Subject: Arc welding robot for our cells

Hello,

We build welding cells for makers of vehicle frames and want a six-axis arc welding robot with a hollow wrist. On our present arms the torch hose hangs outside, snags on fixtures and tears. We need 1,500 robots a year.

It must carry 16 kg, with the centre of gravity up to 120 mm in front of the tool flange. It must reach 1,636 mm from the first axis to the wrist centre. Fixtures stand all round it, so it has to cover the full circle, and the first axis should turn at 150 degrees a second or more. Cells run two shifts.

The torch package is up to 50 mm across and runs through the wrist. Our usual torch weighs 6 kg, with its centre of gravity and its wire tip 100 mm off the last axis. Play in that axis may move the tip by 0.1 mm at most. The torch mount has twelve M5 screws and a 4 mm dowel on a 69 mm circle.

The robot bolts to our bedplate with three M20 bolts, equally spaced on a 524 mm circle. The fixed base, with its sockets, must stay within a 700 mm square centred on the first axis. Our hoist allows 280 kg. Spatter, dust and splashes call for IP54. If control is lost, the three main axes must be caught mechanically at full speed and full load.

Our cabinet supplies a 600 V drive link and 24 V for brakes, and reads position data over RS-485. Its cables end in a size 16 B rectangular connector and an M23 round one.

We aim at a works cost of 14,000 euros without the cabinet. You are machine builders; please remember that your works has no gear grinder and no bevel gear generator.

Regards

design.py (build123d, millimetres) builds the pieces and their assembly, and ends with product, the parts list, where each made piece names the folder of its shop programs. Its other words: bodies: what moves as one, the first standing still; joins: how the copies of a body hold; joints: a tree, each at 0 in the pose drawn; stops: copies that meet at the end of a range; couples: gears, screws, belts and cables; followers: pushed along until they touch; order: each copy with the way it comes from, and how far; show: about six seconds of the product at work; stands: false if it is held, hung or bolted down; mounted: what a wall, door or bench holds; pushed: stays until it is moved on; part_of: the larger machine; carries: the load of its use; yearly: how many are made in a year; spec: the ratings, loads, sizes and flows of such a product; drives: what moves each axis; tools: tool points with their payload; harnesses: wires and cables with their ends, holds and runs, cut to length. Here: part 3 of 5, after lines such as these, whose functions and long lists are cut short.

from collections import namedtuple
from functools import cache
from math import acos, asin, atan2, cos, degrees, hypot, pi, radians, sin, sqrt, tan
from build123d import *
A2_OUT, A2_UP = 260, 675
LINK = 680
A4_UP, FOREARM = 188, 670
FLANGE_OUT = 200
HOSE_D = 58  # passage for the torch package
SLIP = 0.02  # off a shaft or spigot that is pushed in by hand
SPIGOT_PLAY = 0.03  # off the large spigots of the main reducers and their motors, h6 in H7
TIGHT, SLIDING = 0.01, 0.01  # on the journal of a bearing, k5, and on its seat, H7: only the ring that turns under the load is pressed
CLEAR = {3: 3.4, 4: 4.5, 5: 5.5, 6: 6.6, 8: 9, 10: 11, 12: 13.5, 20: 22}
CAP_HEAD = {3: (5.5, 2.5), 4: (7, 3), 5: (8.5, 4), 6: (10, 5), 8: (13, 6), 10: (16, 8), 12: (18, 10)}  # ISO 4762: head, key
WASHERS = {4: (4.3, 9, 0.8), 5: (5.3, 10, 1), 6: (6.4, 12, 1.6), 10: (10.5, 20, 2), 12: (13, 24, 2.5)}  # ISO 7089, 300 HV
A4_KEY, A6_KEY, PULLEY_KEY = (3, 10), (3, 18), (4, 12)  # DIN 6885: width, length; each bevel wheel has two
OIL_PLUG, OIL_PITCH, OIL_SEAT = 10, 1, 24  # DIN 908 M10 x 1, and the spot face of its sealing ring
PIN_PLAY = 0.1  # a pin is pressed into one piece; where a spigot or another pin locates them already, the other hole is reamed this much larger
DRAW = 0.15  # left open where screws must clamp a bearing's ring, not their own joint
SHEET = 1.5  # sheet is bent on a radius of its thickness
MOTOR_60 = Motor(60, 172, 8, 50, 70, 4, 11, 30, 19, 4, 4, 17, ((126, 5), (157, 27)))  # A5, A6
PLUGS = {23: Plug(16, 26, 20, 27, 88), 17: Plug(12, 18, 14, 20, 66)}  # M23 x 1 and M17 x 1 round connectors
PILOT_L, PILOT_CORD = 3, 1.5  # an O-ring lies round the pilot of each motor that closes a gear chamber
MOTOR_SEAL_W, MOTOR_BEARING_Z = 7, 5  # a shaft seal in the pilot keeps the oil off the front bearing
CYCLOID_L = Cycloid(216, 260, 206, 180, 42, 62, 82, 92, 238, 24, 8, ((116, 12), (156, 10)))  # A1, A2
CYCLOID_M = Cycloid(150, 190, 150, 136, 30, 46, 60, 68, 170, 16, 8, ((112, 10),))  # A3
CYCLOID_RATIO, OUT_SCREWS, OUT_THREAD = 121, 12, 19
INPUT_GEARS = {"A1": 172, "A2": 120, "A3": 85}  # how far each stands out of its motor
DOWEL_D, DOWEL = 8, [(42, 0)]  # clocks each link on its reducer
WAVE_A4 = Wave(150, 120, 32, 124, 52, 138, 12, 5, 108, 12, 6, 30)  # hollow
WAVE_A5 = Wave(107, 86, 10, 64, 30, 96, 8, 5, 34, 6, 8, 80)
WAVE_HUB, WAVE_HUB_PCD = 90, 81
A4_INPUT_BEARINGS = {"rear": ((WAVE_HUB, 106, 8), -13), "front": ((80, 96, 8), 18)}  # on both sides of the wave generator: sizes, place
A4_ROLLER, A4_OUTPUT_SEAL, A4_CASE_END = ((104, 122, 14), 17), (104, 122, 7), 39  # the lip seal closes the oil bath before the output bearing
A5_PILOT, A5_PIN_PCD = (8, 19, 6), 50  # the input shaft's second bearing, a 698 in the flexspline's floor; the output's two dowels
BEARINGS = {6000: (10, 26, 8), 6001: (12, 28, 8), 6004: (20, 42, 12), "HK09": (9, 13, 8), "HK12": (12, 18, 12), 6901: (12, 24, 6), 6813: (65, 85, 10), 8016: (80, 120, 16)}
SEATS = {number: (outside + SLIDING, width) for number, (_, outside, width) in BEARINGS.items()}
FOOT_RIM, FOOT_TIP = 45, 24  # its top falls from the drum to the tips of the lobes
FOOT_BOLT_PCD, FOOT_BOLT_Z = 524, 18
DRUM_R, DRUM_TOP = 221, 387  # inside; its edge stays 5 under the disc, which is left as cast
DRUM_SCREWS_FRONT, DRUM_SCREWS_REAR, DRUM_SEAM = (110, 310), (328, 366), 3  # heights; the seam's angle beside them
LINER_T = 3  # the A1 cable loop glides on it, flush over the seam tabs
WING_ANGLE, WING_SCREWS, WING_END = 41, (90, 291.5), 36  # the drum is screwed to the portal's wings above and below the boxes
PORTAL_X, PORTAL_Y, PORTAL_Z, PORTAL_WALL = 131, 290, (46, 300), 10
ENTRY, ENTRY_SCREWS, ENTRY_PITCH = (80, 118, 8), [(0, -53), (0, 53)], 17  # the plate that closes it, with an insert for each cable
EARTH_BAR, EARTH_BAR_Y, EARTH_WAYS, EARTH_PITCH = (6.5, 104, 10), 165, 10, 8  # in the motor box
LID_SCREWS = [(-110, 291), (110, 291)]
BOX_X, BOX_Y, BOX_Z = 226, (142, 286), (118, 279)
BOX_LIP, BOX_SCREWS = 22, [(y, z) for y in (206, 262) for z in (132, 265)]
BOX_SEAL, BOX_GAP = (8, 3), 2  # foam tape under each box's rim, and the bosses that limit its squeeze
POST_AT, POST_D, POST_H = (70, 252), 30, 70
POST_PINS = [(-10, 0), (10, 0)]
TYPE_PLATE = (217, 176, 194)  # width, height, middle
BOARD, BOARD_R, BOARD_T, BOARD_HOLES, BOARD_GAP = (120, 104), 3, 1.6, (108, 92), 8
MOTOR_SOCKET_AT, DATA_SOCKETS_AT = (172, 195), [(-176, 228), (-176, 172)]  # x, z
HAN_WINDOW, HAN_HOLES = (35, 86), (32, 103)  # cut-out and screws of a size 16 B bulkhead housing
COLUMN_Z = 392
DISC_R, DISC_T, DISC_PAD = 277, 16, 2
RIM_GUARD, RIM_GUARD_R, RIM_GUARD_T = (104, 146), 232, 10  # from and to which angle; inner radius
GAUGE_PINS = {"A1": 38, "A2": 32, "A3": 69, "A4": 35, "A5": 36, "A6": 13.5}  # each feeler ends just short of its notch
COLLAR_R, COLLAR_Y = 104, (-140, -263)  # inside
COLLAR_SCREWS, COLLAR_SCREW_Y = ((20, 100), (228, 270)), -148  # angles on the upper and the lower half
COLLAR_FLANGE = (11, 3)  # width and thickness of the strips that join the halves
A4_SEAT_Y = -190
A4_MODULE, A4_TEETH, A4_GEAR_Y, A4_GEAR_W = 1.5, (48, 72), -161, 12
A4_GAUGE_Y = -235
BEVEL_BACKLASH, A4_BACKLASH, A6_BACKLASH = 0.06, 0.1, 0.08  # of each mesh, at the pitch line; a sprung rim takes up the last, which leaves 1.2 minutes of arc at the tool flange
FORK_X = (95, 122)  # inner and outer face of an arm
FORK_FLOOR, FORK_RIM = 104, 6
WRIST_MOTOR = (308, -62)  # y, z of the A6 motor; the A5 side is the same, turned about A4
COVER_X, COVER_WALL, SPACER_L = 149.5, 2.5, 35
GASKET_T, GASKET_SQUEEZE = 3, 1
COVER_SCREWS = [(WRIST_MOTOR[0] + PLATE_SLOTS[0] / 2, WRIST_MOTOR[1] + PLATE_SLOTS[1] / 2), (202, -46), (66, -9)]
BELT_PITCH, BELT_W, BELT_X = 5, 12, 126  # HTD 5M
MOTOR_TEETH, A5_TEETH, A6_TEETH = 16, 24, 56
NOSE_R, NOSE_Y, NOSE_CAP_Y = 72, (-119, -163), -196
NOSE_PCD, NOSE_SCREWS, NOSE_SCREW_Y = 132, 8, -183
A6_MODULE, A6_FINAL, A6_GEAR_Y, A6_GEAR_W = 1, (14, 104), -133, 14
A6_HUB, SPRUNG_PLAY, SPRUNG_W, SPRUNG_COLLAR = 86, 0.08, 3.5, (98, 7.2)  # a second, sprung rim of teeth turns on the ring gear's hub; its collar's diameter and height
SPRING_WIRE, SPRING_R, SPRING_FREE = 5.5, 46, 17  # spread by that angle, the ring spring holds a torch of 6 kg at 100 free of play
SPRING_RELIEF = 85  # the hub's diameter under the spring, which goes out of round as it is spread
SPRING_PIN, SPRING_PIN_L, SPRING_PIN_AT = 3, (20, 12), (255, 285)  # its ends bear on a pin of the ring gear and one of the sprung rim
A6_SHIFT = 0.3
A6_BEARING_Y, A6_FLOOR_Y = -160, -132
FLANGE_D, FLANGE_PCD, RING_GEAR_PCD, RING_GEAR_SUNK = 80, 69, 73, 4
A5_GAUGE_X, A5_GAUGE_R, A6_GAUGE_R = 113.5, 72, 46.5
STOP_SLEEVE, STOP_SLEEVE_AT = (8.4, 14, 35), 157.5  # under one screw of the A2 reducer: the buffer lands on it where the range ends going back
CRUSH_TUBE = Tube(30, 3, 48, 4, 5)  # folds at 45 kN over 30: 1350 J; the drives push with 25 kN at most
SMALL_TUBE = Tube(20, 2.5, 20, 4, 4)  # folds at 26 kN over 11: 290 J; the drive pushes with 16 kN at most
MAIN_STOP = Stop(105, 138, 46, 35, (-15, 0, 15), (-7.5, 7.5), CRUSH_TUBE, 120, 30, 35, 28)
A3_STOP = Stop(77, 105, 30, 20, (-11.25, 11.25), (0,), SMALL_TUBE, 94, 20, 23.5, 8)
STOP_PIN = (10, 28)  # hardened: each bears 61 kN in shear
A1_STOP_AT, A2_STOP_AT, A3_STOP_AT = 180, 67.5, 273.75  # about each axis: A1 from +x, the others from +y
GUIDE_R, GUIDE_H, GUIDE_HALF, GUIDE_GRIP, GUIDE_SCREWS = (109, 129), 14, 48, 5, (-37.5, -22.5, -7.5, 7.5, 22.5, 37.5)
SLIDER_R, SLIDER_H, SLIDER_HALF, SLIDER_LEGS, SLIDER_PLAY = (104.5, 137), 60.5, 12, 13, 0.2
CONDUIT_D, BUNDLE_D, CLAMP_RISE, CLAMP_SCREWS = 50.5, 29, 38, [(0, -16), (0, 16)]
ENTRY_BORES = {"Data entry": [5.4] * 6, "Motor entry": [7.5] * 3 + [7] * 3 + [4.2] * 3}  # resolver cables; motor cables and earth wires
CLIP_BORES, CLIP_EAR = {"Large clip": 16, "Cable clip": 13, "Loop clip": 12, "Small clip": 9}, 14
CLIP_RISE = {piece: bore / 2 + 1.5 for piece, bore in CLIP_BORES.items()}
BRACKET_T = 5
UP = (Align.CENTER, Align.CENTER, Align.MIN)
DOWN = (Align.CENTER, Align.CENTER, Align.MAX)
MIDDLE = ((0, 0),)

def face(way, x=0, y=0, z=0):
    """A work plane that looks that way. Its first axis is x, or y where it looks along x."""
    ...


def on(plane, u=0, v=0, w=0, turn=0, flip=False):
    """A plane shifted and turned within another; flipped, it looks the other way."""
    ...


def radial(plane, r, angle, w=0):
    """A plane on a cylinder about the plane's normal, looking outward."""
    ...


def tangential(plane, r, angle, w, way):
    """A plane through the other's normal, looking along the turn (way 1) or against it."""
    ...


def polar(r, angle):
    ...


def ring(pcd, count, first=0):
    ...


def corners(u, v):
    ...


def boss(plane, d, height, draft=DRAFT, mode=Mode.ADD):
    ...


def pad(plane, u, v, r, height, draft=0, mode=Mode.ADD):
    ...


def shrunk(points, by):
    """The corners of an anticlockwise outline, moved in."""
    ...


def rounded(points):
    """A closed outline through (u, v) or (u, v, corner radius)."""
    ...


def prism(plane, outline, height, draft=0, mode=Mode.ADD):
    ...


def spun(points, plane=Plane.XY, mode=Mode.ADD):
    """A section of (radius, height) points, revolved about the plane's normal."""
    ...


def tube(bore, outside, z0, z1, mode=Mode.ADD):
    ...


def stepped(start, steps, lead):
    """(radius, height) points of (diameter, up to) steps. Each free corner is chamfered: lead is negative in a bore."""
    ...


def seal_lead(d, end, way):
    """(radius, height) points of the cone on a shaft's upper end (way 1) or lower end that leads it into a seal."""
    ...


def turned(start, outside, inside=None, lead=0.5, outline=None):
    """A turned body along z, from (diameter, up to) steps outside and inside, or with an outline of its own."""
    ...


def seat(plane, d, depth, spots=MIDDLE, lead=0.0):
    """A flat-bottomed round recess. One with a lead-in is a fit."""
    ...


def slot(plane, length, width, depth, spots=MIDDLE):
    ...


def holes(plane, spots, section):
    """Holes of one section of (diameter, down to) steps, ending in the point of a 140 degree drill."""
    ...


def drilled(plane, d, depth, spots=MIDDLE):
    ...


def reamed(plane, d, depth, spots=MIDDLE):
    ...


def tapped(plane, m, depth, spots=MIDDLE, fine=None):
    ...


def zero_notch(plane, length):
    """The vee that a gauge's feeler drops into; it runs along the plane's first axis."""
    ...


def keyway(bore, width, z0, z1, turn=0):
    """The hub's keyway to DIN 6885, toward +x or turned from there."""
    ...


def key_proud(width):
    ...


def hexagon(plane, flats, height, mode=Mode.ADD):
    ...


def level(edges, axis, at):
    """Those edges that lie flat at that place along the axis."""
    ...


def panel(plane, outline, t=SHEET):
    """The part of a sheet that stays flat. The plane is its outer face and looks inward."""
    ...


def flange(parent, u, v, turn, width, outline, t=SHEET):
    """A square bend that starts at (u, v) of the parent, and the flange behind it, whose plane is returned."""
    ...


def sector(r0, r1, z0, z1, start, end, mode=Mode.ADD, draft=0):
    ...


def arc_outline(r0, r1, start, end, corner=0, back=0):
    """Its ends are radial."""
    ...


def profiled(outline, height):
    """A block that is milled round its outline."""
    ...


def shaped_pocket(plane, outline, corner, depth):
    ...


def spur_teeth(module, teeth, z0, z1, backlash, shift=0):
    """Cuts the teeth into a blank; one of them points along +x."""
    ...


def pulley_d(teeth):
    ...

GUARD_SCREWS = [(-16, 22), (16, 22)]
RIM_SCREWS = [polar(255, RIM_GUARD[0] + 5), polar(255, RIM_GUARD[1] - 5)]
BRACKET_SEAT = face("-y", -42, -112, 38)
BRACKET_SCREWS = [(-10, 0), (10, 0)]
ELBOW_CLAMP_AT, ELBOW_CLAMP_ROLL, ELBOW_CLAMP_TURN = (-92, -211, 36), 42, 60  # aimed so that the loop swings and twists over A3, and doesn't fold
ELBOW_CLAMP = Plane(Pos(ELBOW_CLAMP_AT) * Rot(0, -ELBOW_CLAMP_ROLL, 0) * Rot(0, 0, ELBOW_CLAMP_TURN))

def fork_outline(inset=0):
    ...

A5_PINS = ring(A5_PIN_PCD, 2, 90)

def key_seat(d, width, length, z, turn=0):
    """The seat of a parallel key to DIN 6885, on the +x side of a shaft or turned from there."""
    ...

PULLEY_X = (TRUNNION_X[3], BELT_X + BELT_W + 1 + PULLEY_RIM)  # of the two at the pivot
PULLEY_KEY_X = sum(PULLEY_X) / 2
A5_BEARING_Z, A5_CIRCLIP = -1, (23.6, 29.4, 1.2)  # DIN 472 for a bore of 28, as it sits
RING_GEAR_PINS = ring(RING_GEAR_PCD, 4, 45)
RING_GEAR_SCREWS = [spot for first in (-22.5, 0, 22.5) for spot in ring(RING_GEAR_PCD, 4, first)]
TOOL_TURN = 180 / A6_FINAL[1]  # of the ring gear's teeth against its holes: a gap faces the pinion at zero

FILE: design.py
def make_a6_ring_gear():
    hub, journal, back = A6_GEAR_Y - A6_BEARING_Y, A6_GEAR_W + SPRUNG_COLLAR[1], on(face("-z"), turn=TOOL_TURN)
    gear = stepped(0, [(A6_MODULE * (A6_FINAL[1] + 2 - 2 * A6_SHIFT), A6_GEAR_W), (A6_HUB - SPRUNG_PLAY, journal)], 0.3)
    relief = stepped(journal + 0.5, [(SPRING_RELIEF, hub)], 0.3)  # a cone leads the sprung rim from it onto the journal
    with BuildPart() as part:
        turned(0, None, [(65, hub)], 0.3, gear[:-1] + relief[1:])
        seat(back, 6, RING_GEAR_SUNK, RING_GEAR_SCREWS)
        drilled(back, CLEAR[3], hub + 1, RING_GEAR_SCREWS)
        drilled(back, 4, hub + 1, RING_GEAR_PINS)
        zero_notch(on(back, 0, -A6_GAUGE_R, turn=90), 4)
        drilled(face("-z"), SPRING_PIN, A6_GEAR_W + 1, [polar(SPRING_R, -SPRING_PIN_AT[0])])
        spur_teeth(A6_MODULE, A6_FINAL[1], 0, A6_GEAR_W, A6_BACKLASH, -A6_SHIFT)
    return part.part


def make_a6_sprung_rim():
    """Its spring turns it against the ring gear until the two grip each tooth of the pinion from both sides."""
    (collar, height), (fixed, own) = SPRUNG_COLLAR, ([polar(SPRING_R, angle)] for angle in SPRING_PIN_AT)
    with BuildPart() as part:
        turned(0, [(A6_MODULE * (A6_FINAL[1] + 2 - 2 * A6_SHIFT), SPRUNG_W), (collar, height)], [(A6_HUB, height)], 0.3)
        drilled(face("+z", z=height), SPRING_PIN + 0.6, height + 1, fixed)
        drilled(face("+z", z=height), SPRING_PIN, height + 1, own)
        spur_teeth(A6_MODULE, A6_FINAL[1], 0, SPRUNG_W, A6_BACKLASH, -A6_SHIFT)
    return part.part


SPRING_ENDS = [angle + way * degrees(asin(SPRING_PIN / 2 / SPRING_R)) for angle, way in ((SPRING_PIN_AT[1], 1), (SPRING_PIN_AT[0] + 360, -1))]


def make_a6_ring_spring():
    """As it sits between its two pins."""
    with BuildPart() as part:
        with BuildSketch(tangential(Plane.XY, SPRING_R, SPRING_ENDS[0], 0, 1)):
            Circle(SPRING_WIRE / 2)
        revolve(axis=Axis.Z, revolution_arc=SPRING_ENDS[1] - SPRING_ENDS[0])
    return part.part


def make_tool_flange():
    """Its face takes the torch mount: a bore of 58, twelve M5 and a dowel on a circle of 69."""
    seat_z = -A6_BEARING_Y - FLANGE_OUT
    end = seat_z - 39
    steps = stepped(end, [(65 - SLIP, seat_z + DRAW), (FLANGE_D + TIGHT, seat_z + BEARINGS[8016][2]), (90, seat_z + 20), (FLANGE_D, 0)], 0.5)
    with BuildPart() as part:
        turned(end, None, [(HOSE_D, 0)], outline=seal_lead(65 - SLIP, end, -1) + steps[2:-2] + seal_lead(FLANGE_D, 0, 1))
        tapped(face("+z"), 5, 10, ring(FLANGE_PCD, 12, 15))
        reamed(face("+z"), 4, 8, [(0, FLANGE_PCD / 2)])
        tapped(face("-z", z=seat_z + DRAW), 3, 11, RING_GEAR_SCREWS)
        drilled(face("-z", z=seat_z + DRAW), 4, 10.5, RING_GEAR_PINS)
    return part.part


def make_nose_cap():
    """Clamps the outer ring of the A6 bearing; flange sealant fills its joint with the head."""
    length, shoulder = NOSE_Y[1] - NOSE_CAP_Y, NOSE_Y[1] - A6_BEARING_Y + BEARINGS[8016][2]
    outline = [(NOSE_R - 0.5, DRAW), (NOSE_R, DRAW + 0.5), (NOSE_R, length, 11), (NOSE_R - 12, length)]
    with BuildPart() as part:
        turned(DRAW, None, [(SEATS[8016][0], shoulder), (108, length - 14), (100, length - 4), (FLANGE_D + 3, length)], outline=outline)
        for k in range(NOSE_SCREWS):  # the screws' pockets run out through the rim
            slot(on(on(face("+z", z=length), turn=22.5 + 360 * k / NOSE_SCREWS), NOSE_PCD / 2 + 4), 20, 12, NOSE_SCREW_Y - NOSE_CAP_Y)
        drilled(face("+z", z=NOSE_Y[1] - NOSE_SCREW_Y), CLEAR[5], NOSE_Y[1] - NOSE_SCREW_Y + 1, ring(NOSE_PCD, NOSE_SCREWS, 22.5))
    return part.part


COVER_H = COVER_X - FORK_X[1] - GASKET_T + GASKET_SQUEEZE


def cover_dome(wall=0):
    with BuildPart() as part:
        prism(Plane.XY, fork_outline(wall), COVER_H - wall, 4)
        fillet(level(part.edges(), "z", COVER_H - wall), 14 - wall)
    return part.part


def make_belt_cover():
    with BuildPart() as part:
        add(cover_dome())
        add(cover_dome(COVER_WALL), mode=Mode.SUBTRACT)
        with Locations(*COVER_SCREWS):
            Cylinder(CLEAR[5] / 2, COVER_H, align=UP, mode=Mode.SUBTRACT)
    return part.part


def make_cover_gasket():
    with BuildPart() as part:
        prism(Plane.XY, fork_outline(), GASKET_T)
        prism(Plane.XY, fork_outline(FORK_RIM), GASKET_T, mode=Mode.SUBTRACT)
    return part.part


def make_zero_post():
    """Carries the mark that the A1 gauge feels for; two dowels place and clock it."""
    with BuildPart() as part:
        turned(0, [(POST_D, POST_H - 6), (POST_D + 4, POST_H)])
        tapped(face("-z"), 8, 16)
        reamed(face("-z"), 4, 6.5, POST_PINS)
        zero_notch(on(face("+z", z=POST_H), turn=90), POST_D - 6)
    return part.part


def make_rim_guard():
    with BuildPart() as part:
        sector(RIM_GUARD_R, DISC_R, 0, RIM_GUARD_T, *RIM_GUARD)
        drilled(face("+z", z=RIM_GUARD_T), CLEAR[4], RIM_GUARD_T + 1, RIM_SCREWS)
    return part.part


# ================================================================ end stops
def on_flange(c, angles, turn=0):
    return [polar(c.pcd / 2, turn + angle) for angle in angles]


def sunk_screws(spots, height, grip):
    seat(face("+z", z=height), 14, height - grip, spots)
    drilled(face("+z", z=grip), 8.4, grip + 0.5, spots)


def tube_seat(stop, way):
    return tangential(Plane.XY, stop.lever, way * stop.turn, stop.level, way).offset(-stop.back)


def stop_block(stop, c):
    """Its pins take the blow into the reducer's flange; the screws keep it from tipping."""
    profiled(arc_outline(stop.inner, stop.outer, -stop.turn, stop.turn, 1, stop.back), stop.height)
    sunk_screws(on_flange(c, stop.screws), stop.height, stop.grip)
    reamed(face("-z"), STOP_PIN[0] + PIN_PLAY, STOP_PIN[1] / 2 + 1, on_flange(c, stop.pins))
    for way in (-1, 1):
        tapped(tube_seat(stop, way), stop.tube.screw, 2 * stop.tube.screw)


def make_stop_block():
    with BuildPart() as part:
        stop_block(MAIN_STOP, CYCLOID_L)
    return part.part


def make_a3_stop_block():
    with BuildPart() as part:
        stop_block(A3_STOP, CYCLOID_M)
    return part.part


def crush_tube(t):
    turned(0, [(t.d, t.length)], [(0, t.floor), (t.d - 2 * t.wall, t.length)], 0.3)
    drilled(face("-z"), CLEAR[t.screw], t.floor + 1)


def make_crush_tube():
    with BuildPart() as part:
        crush_tube(CRUSH_TUBE)
    return part.part


def make_small_crush_tube():
    with BuildPart() as part:
        crush_tube(SMALL_TUBE)
    return part.part


def make_a1_stop_guide():
    """The rail that the trailing stop rides on."""
    with BuildPart() as part:
        profiled(arc_outline(*GUIDE_R, -GUIDE_HALF, GUIDE_HALF, 2), GUIDE_H)
        sunk_screws(on_flange(CYCLOID_L, GUIDE_SCREWS), GUIDE_H, GUIDE_GRIP)
    return part.part


def make_a1_trailing_stop():
    """Straddles its greased guide. The column's lug passes over the blocks and takes it along by its top."""
    with BuildPart() as part:
        profiled(arc_outline(*SLIDER_R, -SLIDER_HALF, SLIDER_HALF, 0.5), SLIDER_H)
        shaped_pocket(face("-z"), arc_outline(GUIDE_R[0] - SLIDER_PLAY, GUIDE_R[1] + SLIDER_PLAY, -SLIDER_HALF - 3, SLIDER_HALF + 3, 3.5), 3.5, SLIDER_LEGS)
    return part.part


# ================================================================ sheet metal
DRUM_H, DRUM_NOTCH = DRUM_TOP - FOOT_RIM - 1, degrees(acos((PORTAL_X + 1) / DRUM_R))
BOX_NOTCH = degrees(asin((BOX_Y[0] - 5) / DRUM_R))
STRIP_T, STRIP_SPAN = 3, (-7, 3)


def shell_holes(r, d, spots):
    """Holes in a rolled sheet at (angle, height)."""
    for angle, z in spots:
        with Locations(radial(Plane.XY, r, angle, z)):
            Cylinder(d / 2, 10, mode=Mode.SUBTRACT)


def drum_span(side):
    return -90 * side - DRUM_SEAM + 0.1, -90 * side - DRUM_SEAM + 179.9


def make_drum_half(side):
    """side 1 lies toward +x. Each half is screwed to the tabs that are welded into the other."""
    low = FOOT_RIM + 1
    with BuildPart() as part:
        sector(DRUM_R, DRUM_R + SHEET, 0, DRUM_H, *drum_span(side))
        sector(DRUM_R - 1, DRUM_R + 3, 0, PORTAL_Z[1] + 1 - low, DRUM_NOTCH, 180 - DRUM_NOTCH, Mode.SUBTRACT)
        sector(DRUM_R - 1, DRUM_R + 3, BOX_Z[0] - 4 - low, BOX_Z[1] + 4 - low, BOX_NOTCH, 180 - BOX_NOTCH, Mode.SUBTRACT)  # it comes off with the boxes in place
        shell_holes(DRUM_R, CLEAR[5], [(-90 * side, z - low) for z in (DRUM_SCREWS_FRONT if side > 0 else DRUM_SCREWS_REAR)])
        shell_holes(DRUM_R, CLEAR[5], [(90 - side * WING_ANGLE, z - low) for z in WING_SCREWS])
    return part.part


def make_drum_right():
    return make_drum_half(1)


def make_drum_left():
    return make_drum_half(-1)


STRIP_H = 34


def make_seam_tab():
    """Welded behind a seam of the drum"""
    with BuildPart() as part:
        sector(DRUM_R - STRIP_T, DRUM_R, -STRIP_H / 2, STRIP_H / 2, *STRIP_SPAN)
        tapped(radial(Plane.XY, DRUM_R, 0), 5, STRIP_T + 2)
    return part.part


def liner_span(side):
    """From the front seam to the tabs of the rear one."""
    start, end = drum_span(side)
    return (start, 89 + STRIP_SPAN[0]) if side > 0 else (91 + STRIP_SPAN[1], end)


def make_drum_liner(side):
    """Glued into its half of the drum, clear of the portal's wings and the seam tabs"""
    low, through = FOOT_RIM + 1, (DRUM_R - LINER_T - 1, DRUM_R + 1)
    with BuildPart() as part:
        sector(DRUM_R - LINER_T, DRUM_R, 0, DRUM_H, *liner_span(side))
        sector(*through, 0, PORTAL_Z[1] + 2 - low, WING_END - 1, 181 - WING_END, Mode.SUBTRACT)
        for z in DRUM_SCREWS_FRONT:
            sector(*through, z - low - STRIP_H / 2 - 1, z - low + STRIP_H / 2 + 1, STRIP_SPAN[0] - 91, STRIP_SPAN[1] - 89, Mode.SUBTRACT)
    return part.part


def make_liner_right():
    return make_drum_liner(1)


def make_liner_left():
    return make_drum_liner(-1)


COLLAR_L, COLLAR_SPANS = COLLAR_Y[0] - COLLAR_Y[1], ((0.4, 179.6), (180.4, 359.6))
GAUGE_NOTCH = [COLLAR_Y[0] - A4_GAUGE_Y + way * 9 for way in (-1, 1)]
SEAM_SCREWS = [(0, way * (COLLAR_L / 2 - 7)) for way in (-1, 1)]


def make_collar_half(k, notches):
    with BuildPart() as part:
        sector(COLLAR_R, COLLAR_R + SHEET, 0, COLLAR_L, *COLLAR_SPANS[k])
        for notch in notches:
            sector(COLLAR_R - 1, COLLAR_R + 3, *notch, Mode.SUBTRACT)
        shell_holes(COLLAR_R, CLEAR[4], [(angle, COLLAR_Y[0] - COLLAR_SCREW_Y) for angle in COLLAR_SCREWS[k]])
    return part.part


def make_collar_top():
    return make_collar_half(0, [(0, 51, -1, 15), (18, 54, 24, 58), (*GAUGE_NOTCH, -1, 5)])  # for the gearbox, the wrist's leads and the gauge


def make_collar_bottom():
    return make_collar_half(1, [(0, 24, 294, 361), (0, 51, 311, 361), (*GAUGE_NOTCH, 355, 361)])  # for the gearbox and the gauge


def make_collar_flange():
    """Welded along the seam of each half."""
    with BuildPart() as part:
        pad(Plane.XY, COLLAR_FLANGE[0], COLLAR_L, 1, COLLAR_FLANGE[1])
        with Locations(*SEAM_SCREWS):
            Cylinder(CLEAR[4] / 2, 10, mode=Mode.SUBTRACT)
    return part.part


BOX_W, BOX_H = BOX_Y[1] - BOX_Y[0], BOX_Z[1] - BOX_Z[0]
BOX_MIDDLE = (sum(BOX_Y) / 2, sum(BOX_Z) / 2)
EARTH_BAR_SCREWS = [(0, way * (EARTH_BAR[1] / 2 - 6)) for way in (-1, 1)]
EARTH_TERMINALS = [face("+x", EARTH_BAR[0] / 2, EARTH_PITCH * (k - (EARTH_WAYS - 1) / 2), 4) for k in range(EARTH_WAYS)]


def side_box(side):
    """A hood on one side of the portal, around the middle of its outer face. side 1 lies toward +x."""
    w, h, deep = BOX_W / 2 - 2 * SHEET, BOX_H / 2 - 2 * SHEET, BOX_X - PORTAL_X - BOX_GAP - 4 * SHEET
    rim, wing = deep + 2 * SHEET, DRUM_R + BOX_GAP
    curve = [(y - BOX_MIDDLE[0], BOX_X - 2 * SHEET - sqrt(wing ** 2 - y ** 2)) for y in (sqrt(wing ** 2 - (PORTAL_X + BOX_GAP) ** 2), 168, 156, BOX_Y[0] + SHEET + 0.2)]
    ear, short = SHEET - 0.2, curve[-1][1] - 1  # flanges widen behind the bend
    bead = 1.3 * SHEET  # radius of the weld that closes each corner
    back = panel(on(face("-x" if side > 0 else "+x")), [(-w, -h), (w, -h), (w, h), (-w, h)])
    for way, length in ((1, rim), (-1, short)):
        flange(back, way * w, 0, -90 * way, 2 * h - 1, [(0.5 - h, 0), (h - 0.5, 0), (h + ear, 2), (h + ear, length), (-h - ear, length), (-h - ear, 2)])
        for end in (1, -1):
            spun([(0, 0.5), (bead, 0.5, 1.2), (bead, 2 * SHEET + length), (0, 2 * SHEET + length)], on(back, way * (w + bead / 2), end * (h + bead / 2)))
    for way in (1, -1):
        lip = (192 - BOX_MIDDLE[0], w - 7)
        outline = [(0.5 - w, 0), (w - 0.5, 0), (w + ear, 2), (w + ear, rim), (lip[1] + SHEET, rim), (lip[1] + SHEET, deep), (lip[0] - SHEET, deep), (lip[0] - SHEET, rim),
                   *curve, (-w - ear, 2)]
        top = flange(back, 0, way * h, 90 - 90 * way, 2 * w - 1, [(way * u, v) for u, v in outline])
        half = (lip[1] - lip[0]) / 2
        flange(top, way * sum(lip) / 2, deep, 0, 2 * half, [(-half, 0), (half, 0), (half, BOX_LIP - 2 * SHEET, 3), (-half, BOX_LIP - 2 * SHEET, 3)])
        with Locations(*[on(top, way * u, rim, 0.2) for u in (lip[0] - SHEET / 2, lip[1] + SHEET / 2)]):  # welds fill the slots beside the lip
            Box(SHEET + 1, 2 * SHEET + 0.5, SHEET, align=(Align.CENTER, Align.MAX, Align.MIN))
    with Locations(face("+x", side * (PORTAL_X + BOX_GAP - BOX_X))), Locations(*[(y - BOX_MIDDLE[0], z - BOX_MIDDLE[1]) for y, z in BOX_SCREWS]):
        Cylinder(3.2, 6, mode=Mode.SUBTRACT)  # for clinch nuts M5


def make_motor_box():
    with BuildPart() as part:
        side_box(1)
        with Locations(face("+y", MOTOR_SOCKET_AT[0] - BOX_X, BOX_W / 2, MOTOR_SOCKET_AT[1] - BOX_MIDDLE[1])):
            Box(*HAN_WINDOW, 2 * SHEET, mode=Mode.SUBTRACT)
            with Locations(*corners(*HAN_HOLES)):
                Cylinder(2.7, 2 * SHEET, mode=Mode.SUBTRACT)  # for clinch nuts M4
        with Locations(face("-x", y=EARTH_BAR_Y - BOX_MIDDLE[0])), Locations(*EARTH_BAR_SCREWS):
            Cylinder(2.1, 2 * SHEET, mode=Mode.SUBTRACT)  # for the earth bar's standoffs
    return part.part


def make_data_box():
    with BuildPart() as part:
        side_box(-1)
        with Locations(*[face("+y", x + BOX_X, BOX_W / 2, z - BOX_MIDDLE[1]) for x, z in DATA_SOCKETS_AT]):
            Cylinder(10.2, 2 * SHEET, mode=Mode.SUBTRACT)
        with Locations(face("+x")), Locations(*corners(*BOARD_HOLES)):
            Cylinder(2.1, 2 * SHEET, mode=Mode.SUBTRACT)  # for the board's standoffs
    return part.part


def make_portal_lid():
    """Around the middle of its lower edge. Its side tabs reach the drum above and below the boxes."""
    w, h, reach = PORTAL_X + 0.4 - SHEET, PORTAL_Z[1] - PORTAL_Z[0], 106
    with BuildPart() as part:
        back = panel(face("-y"), [(-w, 0), (w, 0), (w, h), (-w, h)])
        for low, high in ((0, BOX_Z[0] - 3.5 - PORTAL_Z[0]), (BOX_Z[1] + 3.5 - PORTAL_Z[0], h)):
            for way in (1, -1):
                half = (high - low) / 2
                flange(back, way * w, low + half, -90 * way, 2 * half, [(-half, 0), (half, 0), (half, reach), (-half, reach)])
        with Locations(back), Locations(*[(x, z - PORTAL_Z[0]) for x, z in LID_SCREWS]):
            Cylinder(CLEAR[5] / 2, 2 * SHEET, mode=Mode.SUBTRACT)
    return part.part


def make_type_plate():
    with BuildPart() as part:
        pad(Plane.XY, *TYPE_PLATE[:2], 3, 1)
    return part.part


def make_cable_guard():
    """Keeps the harness on the disc where it leaves the hood."""
    with BuildPart() as part:
        foot = panel(Plane.XY, [(-28, 2 * BRACKET_T), (28, 2 * BRACKET_T), (28, 32, 3), (-28, 32, 3)], BRACKET_T)
        flange(foot, 0, 2 * BRACKET_T, 180, 56, [(-28, 0), (28, 0), (32, 58, 4), (-32, 58, 4)], BRACKET_T)
        with Locations(*GUARD_SCREWS):
            Cylinder(CLEAR[5] / 2, 2 * BRACKET_T, mode=Mode.SUBTRACT)
    return part.part


def make_elbow_bracket():
    """Carries the conduit's last clamp. Built on its seat."""
    u, v, out = BRACKET_SEAT.to_local_coords(ELBOW_CLAMP.origin)
    aside, bend, half = 14, 2 * BRACKET_T, 19
    end = out - bend
    with BuildPart() as part:
        foot = panel(on(on(Plane.XY, u, v, turn=ELBOW_CLAMP_ROLL), aside), [(half, -bend), (-half, -bend), (-half, -20, 4), (31, -54, 8), (48, -36, 8)], BRACKET_T)
        shelf = flange(foot, 0, -bend, 0, 2 * half, [(-half, 0), (half, 0), (half, 14, 20), (24 - aside, end - 30, 20), (24 - aside, end + 18, 8), (-24 - aside, end + 18, 20),
                                                     (-24 - aside, end - 22, 20), (-half, 14, 20)], BRACKET_T)
        with Locations(*BRACKET_SCREWS, *[on(on(shelf, -aside, end, turn=-ELBOW_CLAMP_TURN), *spot) for spot in CLAMP_SCREWS]):
            Cylinder(CLEAR[6] / 2, 2 * BRACKET_T, mode=Mode.SUBTRACT)
    return part.part


def make_resolver_board():
    with BuildPart() as part:
        pad(Plane.XY, *BOARD, BOARD_R, BOARD_T)
        with Locations(*corners(*BOARD_HOLES)):
            Cylinder(1.6, 4, mode=Mode.SUBTRACT)
    return part.part


# ================================================================ bought: servo motors (flange face at z = 0, shaft toward -z
def motor_inside(m):
    """Radius of the room inside, width of a bearing, and where the rear one sits."""
    waist = m.pcd / 2 - CAP_HEAD[m.screw][0] / 2 - 1.5
    return round(waist - m.side / 25), round(m.side / 10), round(0.78 * m.length)


def motor_sockets(m):
    return [face("+x", m.side / 2 + high, 0, z) for z, high in m.sockets]


def make_motor_housing(m):
    room, wide, rear = motor_inside(m)
    half, flat, waist = m.side / 2, round(0.23 * m.side), m.pcd / 2 - CAP_HEAD[m.screw][0] / 2 - 1.5
    section = [(*Vector(p).rotate(Axis.Z, 90 * k),)[:2] for k in range(4) for p in ((half, -flat), (half, flat), polar(waist, 45))]
    with BuildPart() as part:
        pad(Plane.XY, m.side, m.side, m.side / 8, m.flange)
        prism(Plane.XY, rounded([(*p, 4) for p in section]), m.length)
        chamfer(level(part.edges(), "z", m.length), 1.5)
        for z in (m.flange + 12, round(0.52 * m.length), rear + wide):  # seams between shields, stator frame and resolver cap
            prism(face("+z", z=z), rounded(shrunk(section, -1)) - rounded(shrunk(section, 0.8)), 1.2, mode=Mode.SUBTRACT)
        spun([(0, m.length), (m.side / 7, m.length), (m.side / 7, m.length + m.side / 12, 2), (0, m.length + m.side / 12)] if m.plug == 23 else
             [(0, m.length), (m.side / 4, m.length), (m.side / 4, m.length + 1), (0, m.length + 1)])
        Cylinder((m.pilot - (SPIGOT_PLAY if m.pilot > 100 else SLIP)) / 2, PILOT_L, align=DOWN)
        with Locations(*[on(radial(Plane.XY, half, 90 * k, rear + wide + m.side / 16 + 1), v=way * 0.75 * flat) for k in range(4) for way in (-1, 1) if k or m.plug == 23]):
            Cylinder(m.side / 36, 2, mode=Mode.SUBTRACT)  # sunk screws of the resolver cap
            Cylinder(m.side / 90, 4, mode=Mode.SUBTRACT)
        for socket, (_, high) in zip(motor_sockets(m), m.sockets):
            pad(socket.offset(-high - 2), m.plug + 6, m.plug + 6, 3, high + 2)
            boss(socket.offset(-6), PLUGS[m.plug].stub, 6, 0, Mode.SUBTRACT)
        seats = [(m.seal, MOTOR_SEAL_W - PILOT_L), (m.seal - 3, MOTOR_BEARING_Z), (2 * m.shaft, MOTOR_BEARING_Z + wide), (2 * m.shaft - 4, MOTOR_BEARING_Z + wide + 2),
                 (2 * room, rear), (2 * m.shaft, rear + wide), (2 * room, m.length - 3)]
        spun([(0, -PILOT_L), *stepped(-PILOT_L, seats, -0.2), (0, m.length - 3)], mode=Mode.SUBTRACT)
        with Locations(*ring(m.pcd, 4, 45)):
            Cylinder(CLEAR[m.screw] / 2, m.flange, align=UP, mode=Mode.SUBTRACT)
    return part.part


def make_motor_stator(m):
    """Laminations with twelve slots, and the end windings."""
    room, z0, z1 = motor_inside(m)[0], round(0.2 * m.length), round(0.54 * m.length)
    with BuildPart() as part:
        tube(1.1 * room + 1, 2 * room, z0, z1)
        with Locations((0, 0, z0)), PolarLocations(0.55 * room, 12):
            Box(0.2 * room, 0.06 * room, z1 - z0, align=UP, mode=Mode.SUBTRACT)
        for z, way in ((z0, -1), (z1, 1)):
            spun([(0.68 * room, z), (0.93 * room, z), (0.93 * room, z + way * 12, 3), (0.68 * room, z + way * 12, 3)])
    return part.part


def make_motor_rotor(m):
    """Keyed shaft, magnet drum, brake hub and resolver rotor."""
    room, wide, rear = motor_inside(m)
    shaft, at = m.shaft - SLIP, lambda share: round(share * m.length)
    with BuildPart() as part:
        turned(-m.shaft_l, [(shaft, MOTOR_BEARING_Z + wide), (shaft + 4, at(0.2)), (1.1 * room, at(0.54)), (shaft + 4, at(0.64)), (1.5 * room, at(0.67)), (shaft + 4, rear),
                            (shaft, rear + wide + 2), (shaft + 8, m.length - 10)])
        with BuildSketch(radial(Plane.XY, m.shaft / 4, 0, -m.shaft_l / 2 - 2)):
            SlotOverall(m.shaft_l - 10, m.key - SLIP)
        extrude(amount=m.shaft / 4 + key_proud(m.key))
        holes(face("-z", z=-m.shaft_l), MIDDLE, [(m.centre, 14)])
    return part.part


def make_motor_brake(m):
    """Permanent-magnet holding brake, released by 24 V."""
    room, _, rear = motor_inside(m)
    with BuildPart() as part:
        tube(m.shaft + 8, 1.6 * room, round(0.67 * m.length) + 0.3, rear)
    return part.part


def make_motor_resolver(m):
    _, wide, rear = motor_inside(m)
    with BuildPart() as part:
        tube(m.shaft + 9, 2 * m.shaft + 16, rear + wide, m.length - 10)
        with Locations((0, 0, rear + wide)), PolarLocations(m.shaft / 2 + 5, 16):
            Box(7, 1.5, m.length, align=UP, mode=Mode.SUBTRACT)
    return part.part


def make_ring(bore, outside, width):
    """A washer, a sealing cap, or a bearing inside a bought unit."""
    with BuildPart() as part:
        tube(bore, outside, 0, width)
    return part.part


def make_motor_bearing(m):
    return make_ring(m.shaft, 2 * m.shaft, motor_inside(m)[1])


def make_motor_socket(size):
    """Angled and turnable; its mouth looks along +x."""
    p = PLUGS[size]
    with BuildPart() as part:
        spun([(0, -5), (p.stub / 2, -5), (p.stub / 2, 0), (size / 2 + 2, 0), (size / 2 + 2, 3), (size / 2 - 1, 3), (size / 2 - 1, p.rise), (0, p.rise)])
        spun([(0, -size / 2 - 1), (size / 2 + 1, -size / 2 - 1, 4), (size / 2 + 1, p.nose), (size / 2, p.nose), (size / 2, p.nose + 8), (0, p.nose + 8)], face("+x", z=p.rise))
    return part.part


def make_motor_plug(size):
    p = PLUGS[size]
    with BuildPart() as part:
        turned(0, [(p.body, 20), (p.body - 3, 22), (p.body - 1, p.reach - p.nose - 6), (p.body - 8, p.reach - p.nose)], [(size, 9), (0, p.reach - p.nose)], 0.4)
    return part.part


# ================================================================ bought: reducers (z runs toward the output; teeth not drawn)
def cycloid_inside(c):
    """Bore of the case, width of a main bearing, and where the second one sits."""
    wide = round(c.length / 8)
    return c.spigot - 26, wide, c.neck - 14 - wide

def make_cycloid_case(c, stop, turns):
    """With the pin holes of the stop blocks that stand at those turns."""
    bore = cycloid_inside(c)[0]
    with BuildPart() as part:
        turned(0, [(c.spigot - SPIGOT_PLAY, c.seat), (c.flange, c.top), (c.nose, c.neck)], [(bore, c.neck - 12), (c.output + 0.1, c.neck)])
        tube(c.spigot - 4.8, c.spigot + 1, c.seat - 9, c.seat - 5, Mode.SUBTRACT)
        with Locations(*ring(c.pcd, c.count, 7.5)):
            Cylinder(CLEAR[c.screw] / 2, c.top, align=UP, mode=Mode.SUBTRACT)
        with Locations((0, 0, c.top)), Locations(*[spot for turn in turns for spot in on_flange(c, stop.pins, turn)]):
            Cylinder(STOP_PIN[0] / 2, STOP_PIN[1] / 2, align=DOWN, mode=Mode.SUBTRACT)
    return part.part


def output_holes(c):
    return {screw: ring(pcd, OUT_SCREWS, first) for (pcd, screw), first in zip(c.outputs, (15, 0))}


def make_cycloid_carrier(c):
    """Two flanges, joined by three posts and three crankshafts."""
    bore, wide, front = cycloid_inside(c)
    with BuildPart() as part:
        turned(2, [(bore - 24.04, c.neck - 11.5), (c.output - SPIGOT_PLAY, c.length)], [(49, c.length)])
        tube(40, bore, 2 + wide, front, Mode.SUBTRACT)
        with Locations((0, 0, 2)), PolarLocations(0.3 * bore, 6):
            Cylinder(0.07 * bore, front, align=UP)
        tube(56, 63, c.length - 2, c.length, Mode.SUBTRACT)
        for screw, spots in output_holes(c).items():
            holes(face("+z", z=c.length), spots, [(screw, OUT_THREAD)])
        holes(face("+z", z=c.length), DOWEL, [(DOWEL_D, 10)])
    return part.part


def make_cycloid_disc(c):
    bore, wide, front = cycloid_inside(c)
    with BuildPart() as part:
        tube(50, bore - 1, 0, (front - wide - 3) / 2)
        with PolarLocations(0.3 * bore, 6):
            Cylinder(0.07 * bore, c.length, mode=Mode.SUBTRACT)
    return part.part


def make_cycloid_bearing(c):
    """One of the angular-contact pair that carries the next link."""
    bore, wide, _ = cycloid_inside(c)
    return make_ring(bore - 24, bore, wide)


def make_input_gear(m, reach):
    """Keyed to the motor's shaft, and built in the motor's frame."""
    with BuildPart() as part:
        turned(-reach, [(24, min(-m.shaft_l - 12, 78 - reach)), (47, -PILOT_L - 3)], [(11, -m.shaft_l - 10), (CLEAR[6], -m.shaft_l), (m.shaft, -PILOT_L - 3)])
        keyway(m.shaft, m.key, -m.shaft_l, 0)
    return part.part


def make_a4_reducer_case():
    w, ((_, outside, width), z) = WAVE_A4, A4_INPUT_BEARINGS["rear"]
    with BuildPart() as part:
        turned(z - 2, [(114, -5), (w.spigot - 2 * SLIP, 0), (w.outside, w.flange), (128, A4_CASE_END)],
               [(outside - 5, z), (outside, z + width), (104.5, A4_ROLLER[1]), (A4_OUTPUT_SEAL[1], A4_CASE_END)])
        tube(124, 129.6, 0, 1.6, Mode.SUBTRACT)
        with Locations(*ring(w.pcd, w.count)):
            Cylinder(CLEAR[w.screw] / 2, w.flange, align=UP, mode=Mode.SUBTRACT)
    return part.part


def make_a4_flexspline():
    w, ((_, outside, width), z) = WAVE_A4, A4_INPUT_BEARINGS["front"]
    with BuildPart() as part:
        turned(0, [(103.96, 40), (w.output - 2 * SLIP, w.length)], [(102, z - 1), (outside, z + width), (outside - 5, z + width + 1), (72, w.length)], 0.3)
        tube(78, 83.6, w.length - 1.6, w.length, Mode.SUBTRACT)
        holes(face("+z", z=w.length), ring(w.out_pcd, w.out_count, 15), [(w.out_screw, 10.5)])
        holes(face("+z", z=w.length), [(w.out_pcd / 2, 0)], [(6 + PIN_PLAY, 8)])
    return part.part


WAVE_HUB_Z = A4_SEAT_Y - A4_GEAR_Y + A4_GEAR_W - 2


def make_a4_wave_generator():
    """The hollow input shaft: it stands between its two ball bearings, which take the gear's load."""
    ((rear, _, width), rear_z), ((front, _, _), front_z) = A4_INPUT_BEARINGS.values()
    with BuildPart() as part:
        turned(WAVE_HUB_Z, [(rear - 2 * SLIP, rear_z + width), (rear + 5, 0), (101.9, 16), (front + 5, front_z), (front - 2 * SLIP, front_z + width)], [(72, front_z + width)], 0.3)
        holes(face("-z", z=WAVE_HUB_Z), ring(WAVE_HUB_PCD, 6), [(4, 9)])
    return part.part


def make_a5_reducer_case():
    w = WAVE_A5
    with BuildPart() as part:
        turned(0, [(w.outside, w.flange), (w.spigot - 2 * SLIP, 22)], [(78, 3.5), (w.output + 0.5, 14), (80, 22)], 0.3)
        with Locations(*ring(w.pcd, w.count)):
            Cylinder(CLEAR[w.screw] / 2, w.flange, align=UP, mode=Mode.SUBTRACT)
    return part.part


A5_FLOOR = WAVE_A5.length - 8  # inside the flexspline's cup


def make_a5_flexspline():
    w = WAVE_A5
    with BuildPart() as part:
        turned(4, [(w.output - 2 * SLIP, w.length)], [(w.output - 2, A5_FLOOR), (A5_PILOT[1], A5_FLOOR + A5_PILOT[2]), (15, w.length - 1.5), (0, w.length)], 0.3)
        with Locations(*ring(w.out_pcd, w.out_count)):
            Cylinder(CLEAR[w.out_screw] / 2, w.length, align=UP, mode=Mode.SUBTRACT)
        with Locations(*A5_PINS):
            Cylinder(3, w.length, align=UP, mode=Mode.SUBTRACT)
    return part.part


A5_BACK = FORK_FLOOR + WAVE_A5.flange
A5_SHAFT_END = face("-z", z=A5_BACK - PULLEY_X[1] + 0.5)


def make_a5_wave_generator():
    """With its keyed input shaft. The output's screws go in through its six holes."""
    w = WAVE_A5
    with BuildPart() as part:
        turned(A5_SHAFT_END.origin.Z, [(12 + TIGHT, -A5_BEARING_Z), (16, 4), (w.output - 2.1, 12), (11, A5_FLOOR), (A5_PILOT[0] - SLIP, A5_FLOOR + A5_PILOT[2])], lead=0.3)
        with Locations(*ring(w.out_pcd, w.out_count)):
            Cylinder(7, 13, align=UP, mode=Mode.SUBTRACT)
        key_seat(12, *PULLEY_KEY, A5_BACK - PULLEY_KEY_X)
        holes(A5_SHAFT_END, MIDDLE, [(4, 11)])
    return part.part


# ================================================================ bought: standard parts
def make_belt(teeth):
    with BuildPart() as part:
        with BuildSketch():
            for back, mode in ((1.7, Mode.ADD), (0, Mode.SUBTRACT)):
                large, small = pulley_d(teeth) / 2 + back, pulley_d(MOTOR_TEETH) / 2 + back
                heading, spread = degrees(atan2(WRIST_MOTOR[1], WRIST_MOTOR[0])), degrees(acos((large - small) / hypot(*WRIST_MOTOR)))
                with BuildLine():
                    a, b = CenterArc((0, 0), large, heading + spread, 360 - 2 * spread), CenterArc(WRIST_MOTOR, small, heading - spread, 2 * spread)
                    Line(a @ 1, b @ 0)
                    Line(b @ 1, a @ 0)
                make_face(mode=mode)
        extrude(amount=BELT_W)
    return part.part


def make_bearing_ring(number, outer):
    bore, outside, width = BEARINGS[number]
    race = bore + 0.32 * (outside - bore)
    return make_ring(race + 0.04, outside, width) if outer else make_ring(bore, race, width)


def make_grooved_bearing_ring(number, outer):
    """The row of balls is drawn as a ridge on the inner ring, which runs in the outer ring's groove."""
    bore, outside, width = BEARINGS[number]
    race, edge = (bore + 0.32 * (outside - bore) + 0.04 * outer) / 2, (outside if outer else bore) / 2
    with BuildPart() as part:
        spun([(edge, 0), (race, 0), (race, 0.2 * width), (race + 0.3 * width, width / 2), (race, 0.8 * width), (race, width), (edge, width)])
    return part.part


def make_needle_bearing(number):
    bore, outside, width = BEARINGS[number]
    return make_ring(bore + 0.03, outside, width)


def make_lip_seal(bore, outside, width):
    r0, r1 = bore / 2, outside / 2
    with BuildPart() as part:
        spun([(r0 + 1, 0), (r1, 0), (r1, width), (r1 - 2, width), (r1 - 2, 2), (r0 + 2.5, 2), (r0 + 2, width - 1), (r0, width - 1), (r0, width - 3)])
    return part.part


def make_o_ring(bore, cord):
    with BuildPart() as part:
        Torus((bore + cord) / 2, cord / 2)
    return part.part


def make_key(width, length):
    with BuildPart() as part:
        with BuildSketch():
            SlotOverall(length, width)
        extrude(amount=width)
    return part.part


def make_dowel(d, length):
    with BuildPart() as part:
        turned(0, [(d, length)])
    return part.part


def make_spring_pin(d, length):
    with BuildPart() as part:
        turned(0, [(d, length)], [(0.6 * d, length)], 0.3)
        Box(d, 0.3, length, align=(Align.MIN, Align.CENTER, Align.MIN), mode=Mode.SUBTRACT)
    return part.part


def make_circlip():
    bore, outside, width = A5_CIRCLIP
    with BuildPart() as part:
        sector(bore / 2, outside / 2, 0, width, 15, 345)
    return part.part


def shank(m, length):
    return [(0, -length), (0.4 * m, -length), (m / 2, 0.1 * m - length), (m / 2, 0)]


def make_cap_screw(m, length):
    head, key = CAP_HEAD[m]
    with BuildPart() as part:
        spun([*shank(m, length), (head / 2, 0), (head / 2, 0.9 * m), (head / 2 - 0.1 * m, m), (0, m)])
        hexagon(face("-z", z=m), key, 0.55 * m, Mode.SUBTRACT)
    return part.part


def make_button_screw(m, length):
    with BuildPart() as part:
        spun([*shank(m, length), (0.95 * m, 0), (0.95 * m, 0.1 * m), (0.6 * m, 0.55 * m, 0.4 * m), (0, 0.55 * m)])
        hexagon(face("-z", z=0.55 * m), 0.6 * m, 0.35 * m, Mode.SUBTRACT)
    return part.part


def make_set_screw():
    with BuildPart() as part:
        spun([*shank(4, 8), (0, 0)])
        hexagon(face("-z"), 2, 2, Mode.SUBTRACT)
    return part.part


def make_floor_bolt():
    with BuildPart() as part:
        Cylinder(10, FOOT_BOLT_Z + 3, align=DOWN)
        hexagon(Plane.XY, 30, 12.5)
    return part.part


def make_cover_spacer():
    with BuildPart() as part:
        spun([*shank(5, 16), (0, 0)])
        hexagon(Plane.XY, 8, SPACER_L)
        holes(face("+z", z=SPACER_L), MIDDLE, [(5, 11)])
    return part.part


def make_clinch_nut(m):
    body, neck = {4: (7.9, 5.4), 5: (8.7, 6.4)}[m]
    with BuildPart() as part:
        tube(m, body, 0, 2)
        tube(m, neck, -0.9, 0)
    return part.part


def make_screw_plug():
    with BuildPart() as part:
        spun([*shank(OIL_PLUG, 8), (7.5, 0), (7.5, 3.5, 1), (0, 3.5)])
        hexagon(face("-z", z=3.5), 5, 5, Mode.SUBTRACT)
    return part.part


def make_gauge_cartridge(axis, flats=22, height=18):
    """Takes the mastering probe, which pushes its feeler out into the notch; drawn with its dust cap."""
    with BuildPart() as part:
        spun([*shank(8, 10), (flats / 2 - 1, 0), (flats / 2 - 1, height, 2), (0, height)])
        spun([(0, -GAUGE_PINS[axis]), (2.5, 3 - GAUGE_PINS[axis]), (2.5, 0), (0, 0)])
        hexagon(Plane.XY, flats, height / 3)
    return part.part


def make_buffer(d, height, stud):
    with BuildPart() as part:
        spun([*shank(stud, 2 * stud - 6), (d / 2, 0), (d / 2 - 1, height, height / 4), (d / 5, height), (d / 5, height / 2), (0, height / 2)])
    return part.part


def make_box_seal():
    """As it lies on the +x wall and wing of the portal, around the box's middle height."""
    (width, t), outline = BOX_SEAL, face("+x", PORTAL_X, BOX_MIDDLE[0] - 1.5)
    with BuildPart() as backing:
        Cylinder(DRUM_R + t, 2 * BOX_H)
        Box(2 * (PORTAL_X + t), 2 * PORTAL_Y, 2 * BOX_H)
    with BuildPart() as part:
        pad(outline, BOX_W + 3, BOX_H + 6, 2, 60)
        pad(outline, BOX_W + 3 - 2 * width, BOX_H + 6 - 2 * width, 1, 60, mode=Mode.SUBTRACT)
        add(backing.part, mode=Mode.INTERSECT)
        Cylinder(DRUM_R, 2 * BOX_H, mode=Mode.SUBTRACT)
    return part.part


def make_tie_mount():
    with BuildPart() as part:
        pad(Plane.XY, 30, 14, 2, 7)
        pad(face("+z", z=2), 10, 16, 0.5, 5, mode=Mode.SUBTRACT)
        with Locations((-10, 0, 3.5), (10, 0, 3.5)):
            Box(5.5, 16, 2.5, mode=Mode.SUBTRACT)
        Cylinder(CLEAR[4] / 2, 6, mode=Mode.SUBTRACT)
    return part.part


def make_clamp(bore):
    """Hinged; the harness runs along x, and its foot has two M6 inserts."""
    with BuildPart() as part:
        spun([(0, -12), (bore / 2 + 8, -12, 3), (bore / 2 + 8, 12, 3), (0, 12)], face("+x", z=CLAMP_RISE))
        pad(Plane.XY, 22, 48, 3, 26)
        boss(face("+x", -13, 0, CLAMP_RISE), bore, 26, 0, Mode.SUBTRACT)
        holes(face("-z"), CLAMP_SCREWS, [(6, 12)])
    return part.part


def entry_inserts(piece):
    """In rows of three."""
    count = len(ENTRY_BORES[piece])
    return [(ENTRY_PITCH * (k // 3 - (count / 3 - 1) / 2), ENTRY_PITCH * (k % 3 - 1)) for k in range(count)]


def make_earth_bar():
    """A screw terminal for each conductor."""
    with BuildPart() as part:
        pad(Plane.XY, *EARTH_BAR[:2], 0.5, EARTH_BAR[2])
        for mouth in EARTH_TERMINALS:
            boss(mouth.offset(-EARTH_BAR[0]), 4.2, EARTH_BAR[0], 0, Mode.SUBTRACT)
            boss(face("+z", 0, mouth.origin.Y, EARTH_BAR[2]), 5.5, 3, 0)
        with Locations(*EARTH_BAR_SCREWS):
            Cylinder(CLEAR[3] / 2, EARTH_BAR[2], align=UP, mode=Mode.SUBTRACT)
    return part.part


def make_cable_entry(piece):
    """A split plate. Each cable has an insert of its own size, which seals and grips its jacket and clamps its screen."""
    with BuildPart() as part:
        pad(Plane.XY, *ENTRY[:2], 15, ENTRY[2])
        for spot, bore in zip(entry_inserts(piece), ENTRY_BORES[piece]):
            with Locations((*spot, ENTRY[2] / 2)):
                Cylinder(ENTRY_PITCH / 2 - 1, ENTRY[2] + 6)
                Cylinder(bore / 2, ENTRY[2] + 6, mode=Mode.SUBTRACT)
        with Locations(*ENTRY_SCREWS):
            Cylinder(CLEAR[4] / 2, ENTRY[2], align=UP, mode=Mode.SUBTRACT)
    return part.part


def make_cable_clip(piece):
    """Rubber-lined P-clip; the leads run along x."""
    with BuildPart() as part:
        boss(face("+x", -5, 0, CLIP_RISE[piece]), 2 * CLIP_RISE[piece] - 0.4, 10, 0)
        with Locations((0, CLIP_EAR / 2 + 2.5)):
            Box(10, CLIP_EAR + 5, 1.4, align=UP)
        boss(face("+x", -5, 0, CLIP_RISE[piece]), CLIP_BORES[piece], 10, 0, Mode.SUBTRACT)
        with Locations((0, CLIP_EAR)):
            Cylinder(CLEAR[4] / 2, 4, mode=Mode.SUBTRACT)
    return part.part


def make_motor_connector():
    """Size 16 B bulkhead housing with its insert and locking lever."""
    with BuildPart() as part:
        pad(Plane.XY, HAN_HOLES[0] + 12, HAN_HOLES[1] + 11, 4, 4)
        pad(Plane.XY, 43, 89, 5, 28)
        pad(face("+z", z=24), 36, 82, 3, 4, mode=Mode.SUBTRACT)
        pad(face("-z"), HAN_WINDOW[0] - 1, HAN_WINDOW[1] - 2, 2, 8)
        for way in (1, -1):
            pad(face("+y", -7, way * 45.5 - 1.5, 19), 40, 14, 6, 3)
        boss(face("+y", -27, -47, 19), 9, 94, 0)
        with Locations(*corners(*HAN_HOLES)):
            Cylinder(CLEAR[4] / 2, 8, mode=Mode.SUBTRACT)
    return part.part


def make_data_socket():
    """M23 panel socket, held by a nut on its M20 x 1.5 tail."""
    with BuildPart() as part:
        turned(-10, [(20, 0), (26, 16), (23, 28)], [(0, 18), (19, 28)])
        pad(Plane.XY, 32, 32, 4, 4)
    return part.part


def make_socket_cap():
    with BuildPart() as part:
        turned(0, [(28, 13), (8, 16)], [(23, 11), (0, 16)], 0.8)
    return part.part


def make_nut(m, flats, height):
    with BuildPart() as part:
        hexagon(Plane.XY, flats, height)
        Cylinder(m / 2, 2 * height, mode=Mode.SUBTRACT)
    return part.part


def make_sealing_cap():
    with BuildPart() as part:
        turned(0, [(52, 7)], [(48, 5), (0, 7)])
    return part.part


# ================================================================ where the copies go, in the order of assembly
WRIST_CENTRE = Pos(0, -A2_OUT - FOREARM, A2_UP + LINK + A4_UP)
FRAMES = {"base": Pos(), "column": Pos(0, 0, COLUMN_Z), "link": Pos(0, -A2_OUT, A2_UP), "arm": Pos(0, -A2_OUT, A2_UP + LINK), "wrist": WRIST_CENTRE}
RIDES_ON = {"A1 rotor": "column", "A2 rotor": "column", "A3 rotor": "arm", "A4 rotor": "arm", "A4 countershaft": "arm", "A4 input": "arm",
            "A5 rotor": "wrist", "A5 input": "wrist", "A6 rotor": "wrist", "A6 input": "head", "A6 shaft": "head"}
PLACES, BODIES, JOINS, SPINDLES, LEADS = {}, {"base": []}, [], {}, {}


def world(body, plane):
    return Plane(FRAMES.get(RIDES_ON.get(body, body), WRIST_CENTRE) * plane.location)


def put(piece, body, *planes, way=1, travel=60, join=None, frame=None):
    """A step of the order: a copy on each plane, in the body's frame. It comes from the side the plane's normal points to (way 1), from the other side (-1), or from where a vector points."""
    names = []
    for plane in planes:
        PLACES.setdefault(piece, []).append(world(frame or body, plane).location)
        names.append(f"{piece}-{len(PLACES[piece])}")
    BODIES.setdefault(body, []).extend(names)
    JOINS.extend([name, *join] for name in names if join)
    return {"put": names, "from": list(planes[0].z_dir * way if way in (1, -1) else way), "travel": travel}


def last(piece):
    return f"{piece}-{len(PLACES[piece])}"


def unit(*steps):
    return {**steps[0], "put": [name for step in steps for name in step["put"]]}


def led(step, *path):
    return {"put": step["put"], "path": [list(move) for move in path]}


def group(name, way, travel, *steps):
    return [{"group": name, "steps": list(steps)}, {"put": ["@" + name], "from": list(way), "travel": travel}]


def screws(m, length, body, plane, spots=MIDDLE, kind="Cap"):
    return put(f"{kind} screw M{m}x{length}", body, *[on(plane, *spot) for spot in spots], travel=length + 5)


def washered(m, length, body, plane, spots=MIDDLE, kind="Cap", washer="Washer"):
    return [put(f"{washer} M{m}", body, *[on(plane, *spot) for spot in spots], travel=15), screws(m, length, body, plane.offset(WASHERS[m][2]), spots, kind)]


def dowels(d, length, body, plane, spots, into, sunk=None):
    """Pressed into a copy's face, half way if not said."""
    return put(f"Dowel {d}x{length}", body, *[on(plane, *spot, -(sunk or length / 2)) for spot in spots], travel=length, join=(into, "press"))


def bearing(number, plane, shaft, housing, way=1, travel=40):
    """shaft: the body and the copy that the inner ring is pressed on. The outer ring slides into its seat in the body housing."""
    return unit(put(f"Bearing {number} inner ring", shaft[0], plane, way=way, travel=travel, join=(shaft[1], "press")), put(f"Bearing {number} outer ring", housing, plane))


def motor(axis, m, body, plane, plug_turns, screw_l, travel=160):
    """A motor with its screws, sockets and plugs."""
    name, rear, p = f"Motor {m.side}", motor_inside(m)[2], PLUGS[m.plug]
    SPINDLES[axis + " rotor"] = plane
    steps = [unit(put(name + " housing", body, plane, travel=travel), *[put(f"{name} {inner}", body, plane) for inner in ("stator", "brake", "resolver")],
                  put(name + " bearing", body, plane.offset(MOTOR_BEARING_Z), plane.offset(rear)), put(name + " seal", body, on(plane, w=MOTOR_SEAL_W - PILOT_L, flip=True)),
                  put(name + " rotor", axis + " rotor", plane))]
    if axis in INPUT_GEARS:
        steps = group(axis + " motor", plane.z_dir, travel, *steps, put(axis + " input gear", axis + " rotor", plane, way=-1),
                      put("Cap screw M6x20", axis + " rotor", on(plane, w=-m.shaft_l - 10, flip=True), travel=140))
    if m is not MOTOR_60:
        steps.insert(0, put(f"O-ring {m.pilot}x{PILOT_CORD}", body, plane.offset(-0.4 * PILOT_CORD), travel=travel))
    steps.append(screws(m.screw, screw_l, body, plane.offset(m.flange), ring(m.pcd, 4, 45)))
    for lead, socket, turn in zip("MR", motor_sockets(m), plug_turns):
        foot = on(Plane(plane.location * socket.location), turn=turn)
        mouth = Plane(foot.location * face("+x", p.nose, 0, p.rise).location)
        steps += [put(f"Motor socket M{m.plug}", body, foot, travel=8), put(f"Motor plug M{m.plug}", body, mouth, travel=12)]
        LEADS[lead + axis[1]] = (last(name + " housing"), last(f"Motor plug M{m.plug}"), m.plug, world(body, mouth.offset(p.reach - p.nose)))
    return steps


def fitted_tube(t, body, plane):
    return [put("Crush tube" if t is CRUSH_TUBE else "Small crush tube", body, plane, travel=15), screws(t.screw, 2 * t.screw + 2, body, plane.offset(t.floor))]


def cycloid(axis, c, fixed, moving, case_seat, screw_l, stop, blocks, case_turn=0, guide=(), sleeves=()):
    """A main reducer, bolted into its seat; longer screws hold its stop blocks too. blocks: the turn of each, and the ends that have a tube. guide, sleeves: the angles of their screws."""
    name, back, (_, wide, front) = f"Reducer {c.flange}", case_seat.offset(-c.seat), cycloid_inside(c)
    taken = [spot for turn in blocks for spot in on_flange(c, stop.screws, turn)] + on_flange(c, guide, A1_STOP_AT) + on_flange(c, sleeves)
    others = [spot for spot in ring(c.pcd, c.count, 7.5) if all((Vector(spot) - Vector(other)).length > 1 for other in taken)]

    def block(turn):
        top, pins = on(back, w=c.top, turn=turn), on_flange(c, stop.pins)
        return [put("Stop pin", fixed, *[on(top, *spot, -STOP_PIN[1] / 2) for spot in pins], travel=20, join=(last(name + " case"), "press")),
                *group(f"{axis} stop at {turn:g}", top.z_dir, 60, put("Stop block" if stop is MAIN_STOP else "A3 stop block", fixed, top),
                       *[step for way in blocks[turn] for step in fitted_tube(stop.tube, fixed, Plane(top.location * tube_seat(stop, way).location))]),
                screws(c.screw, screw_l + stop.grip, fixed, top.offset(stop.grip), on_flange(c, stop.screws))]
    return [*group(axis + " reducer", case_seat.z_dir, 150,
                   unit(put(name + " case", fixed, on(back, turn=case_turn)), put(name + " bearing", fixed, back.offset(2), back.offset(front)),
                        put(name + " carrier", moving, back, frame=fixed),
                        put(name + " disc", moving, back.offset(2 + wide), back.offset((3 + wide + front) / 2), frame=fixed)),  # they also orbit
                   put("Dowel 8x18", moving, on(back, *DOWEL[0], c.length - 9), frame=fixed, join=(last(name + " carrier"), "press")),
                   put(f"O-ring {c.spigot - 5}x3", fixed, case_seat.offset(-7), way=-1)),
            screws(c.screw, screw_l, fixed, back.offset(c.top), others),
            *([put("A1 stop guide", fixed, GUIDE_SEAT), screws(c.screw, screw_l + GUIDE_GRIP, fixed, GUIDE_SEAT.offset(GUIDE_GRIP), on_flange(c, guide))] if guide else []),
            *[step for turn in blocks for step in block(turn)],
            *[step for spot in on_flange(c, sleeves) for step in (put("Stop sleeve", fixed, on(back, *spot, c.top)),
                                                                  screws(c.screw, screw_l + STOP_SLEEVE[2], fixed, on(back, *spot, c.top + STOP_SLEEVE[2])))],
            put("O-ring 57x2.5", moving, back.offset(c.length - 1), frame=fixed)]


def clamp(body, plane, behind, length, piece="Conduit clamp", **how):
    return [put(piece, body, plane, **how), screws(6, length, body, on(plane, w=-behind, flip=True), CLAMP_SCREWS)]
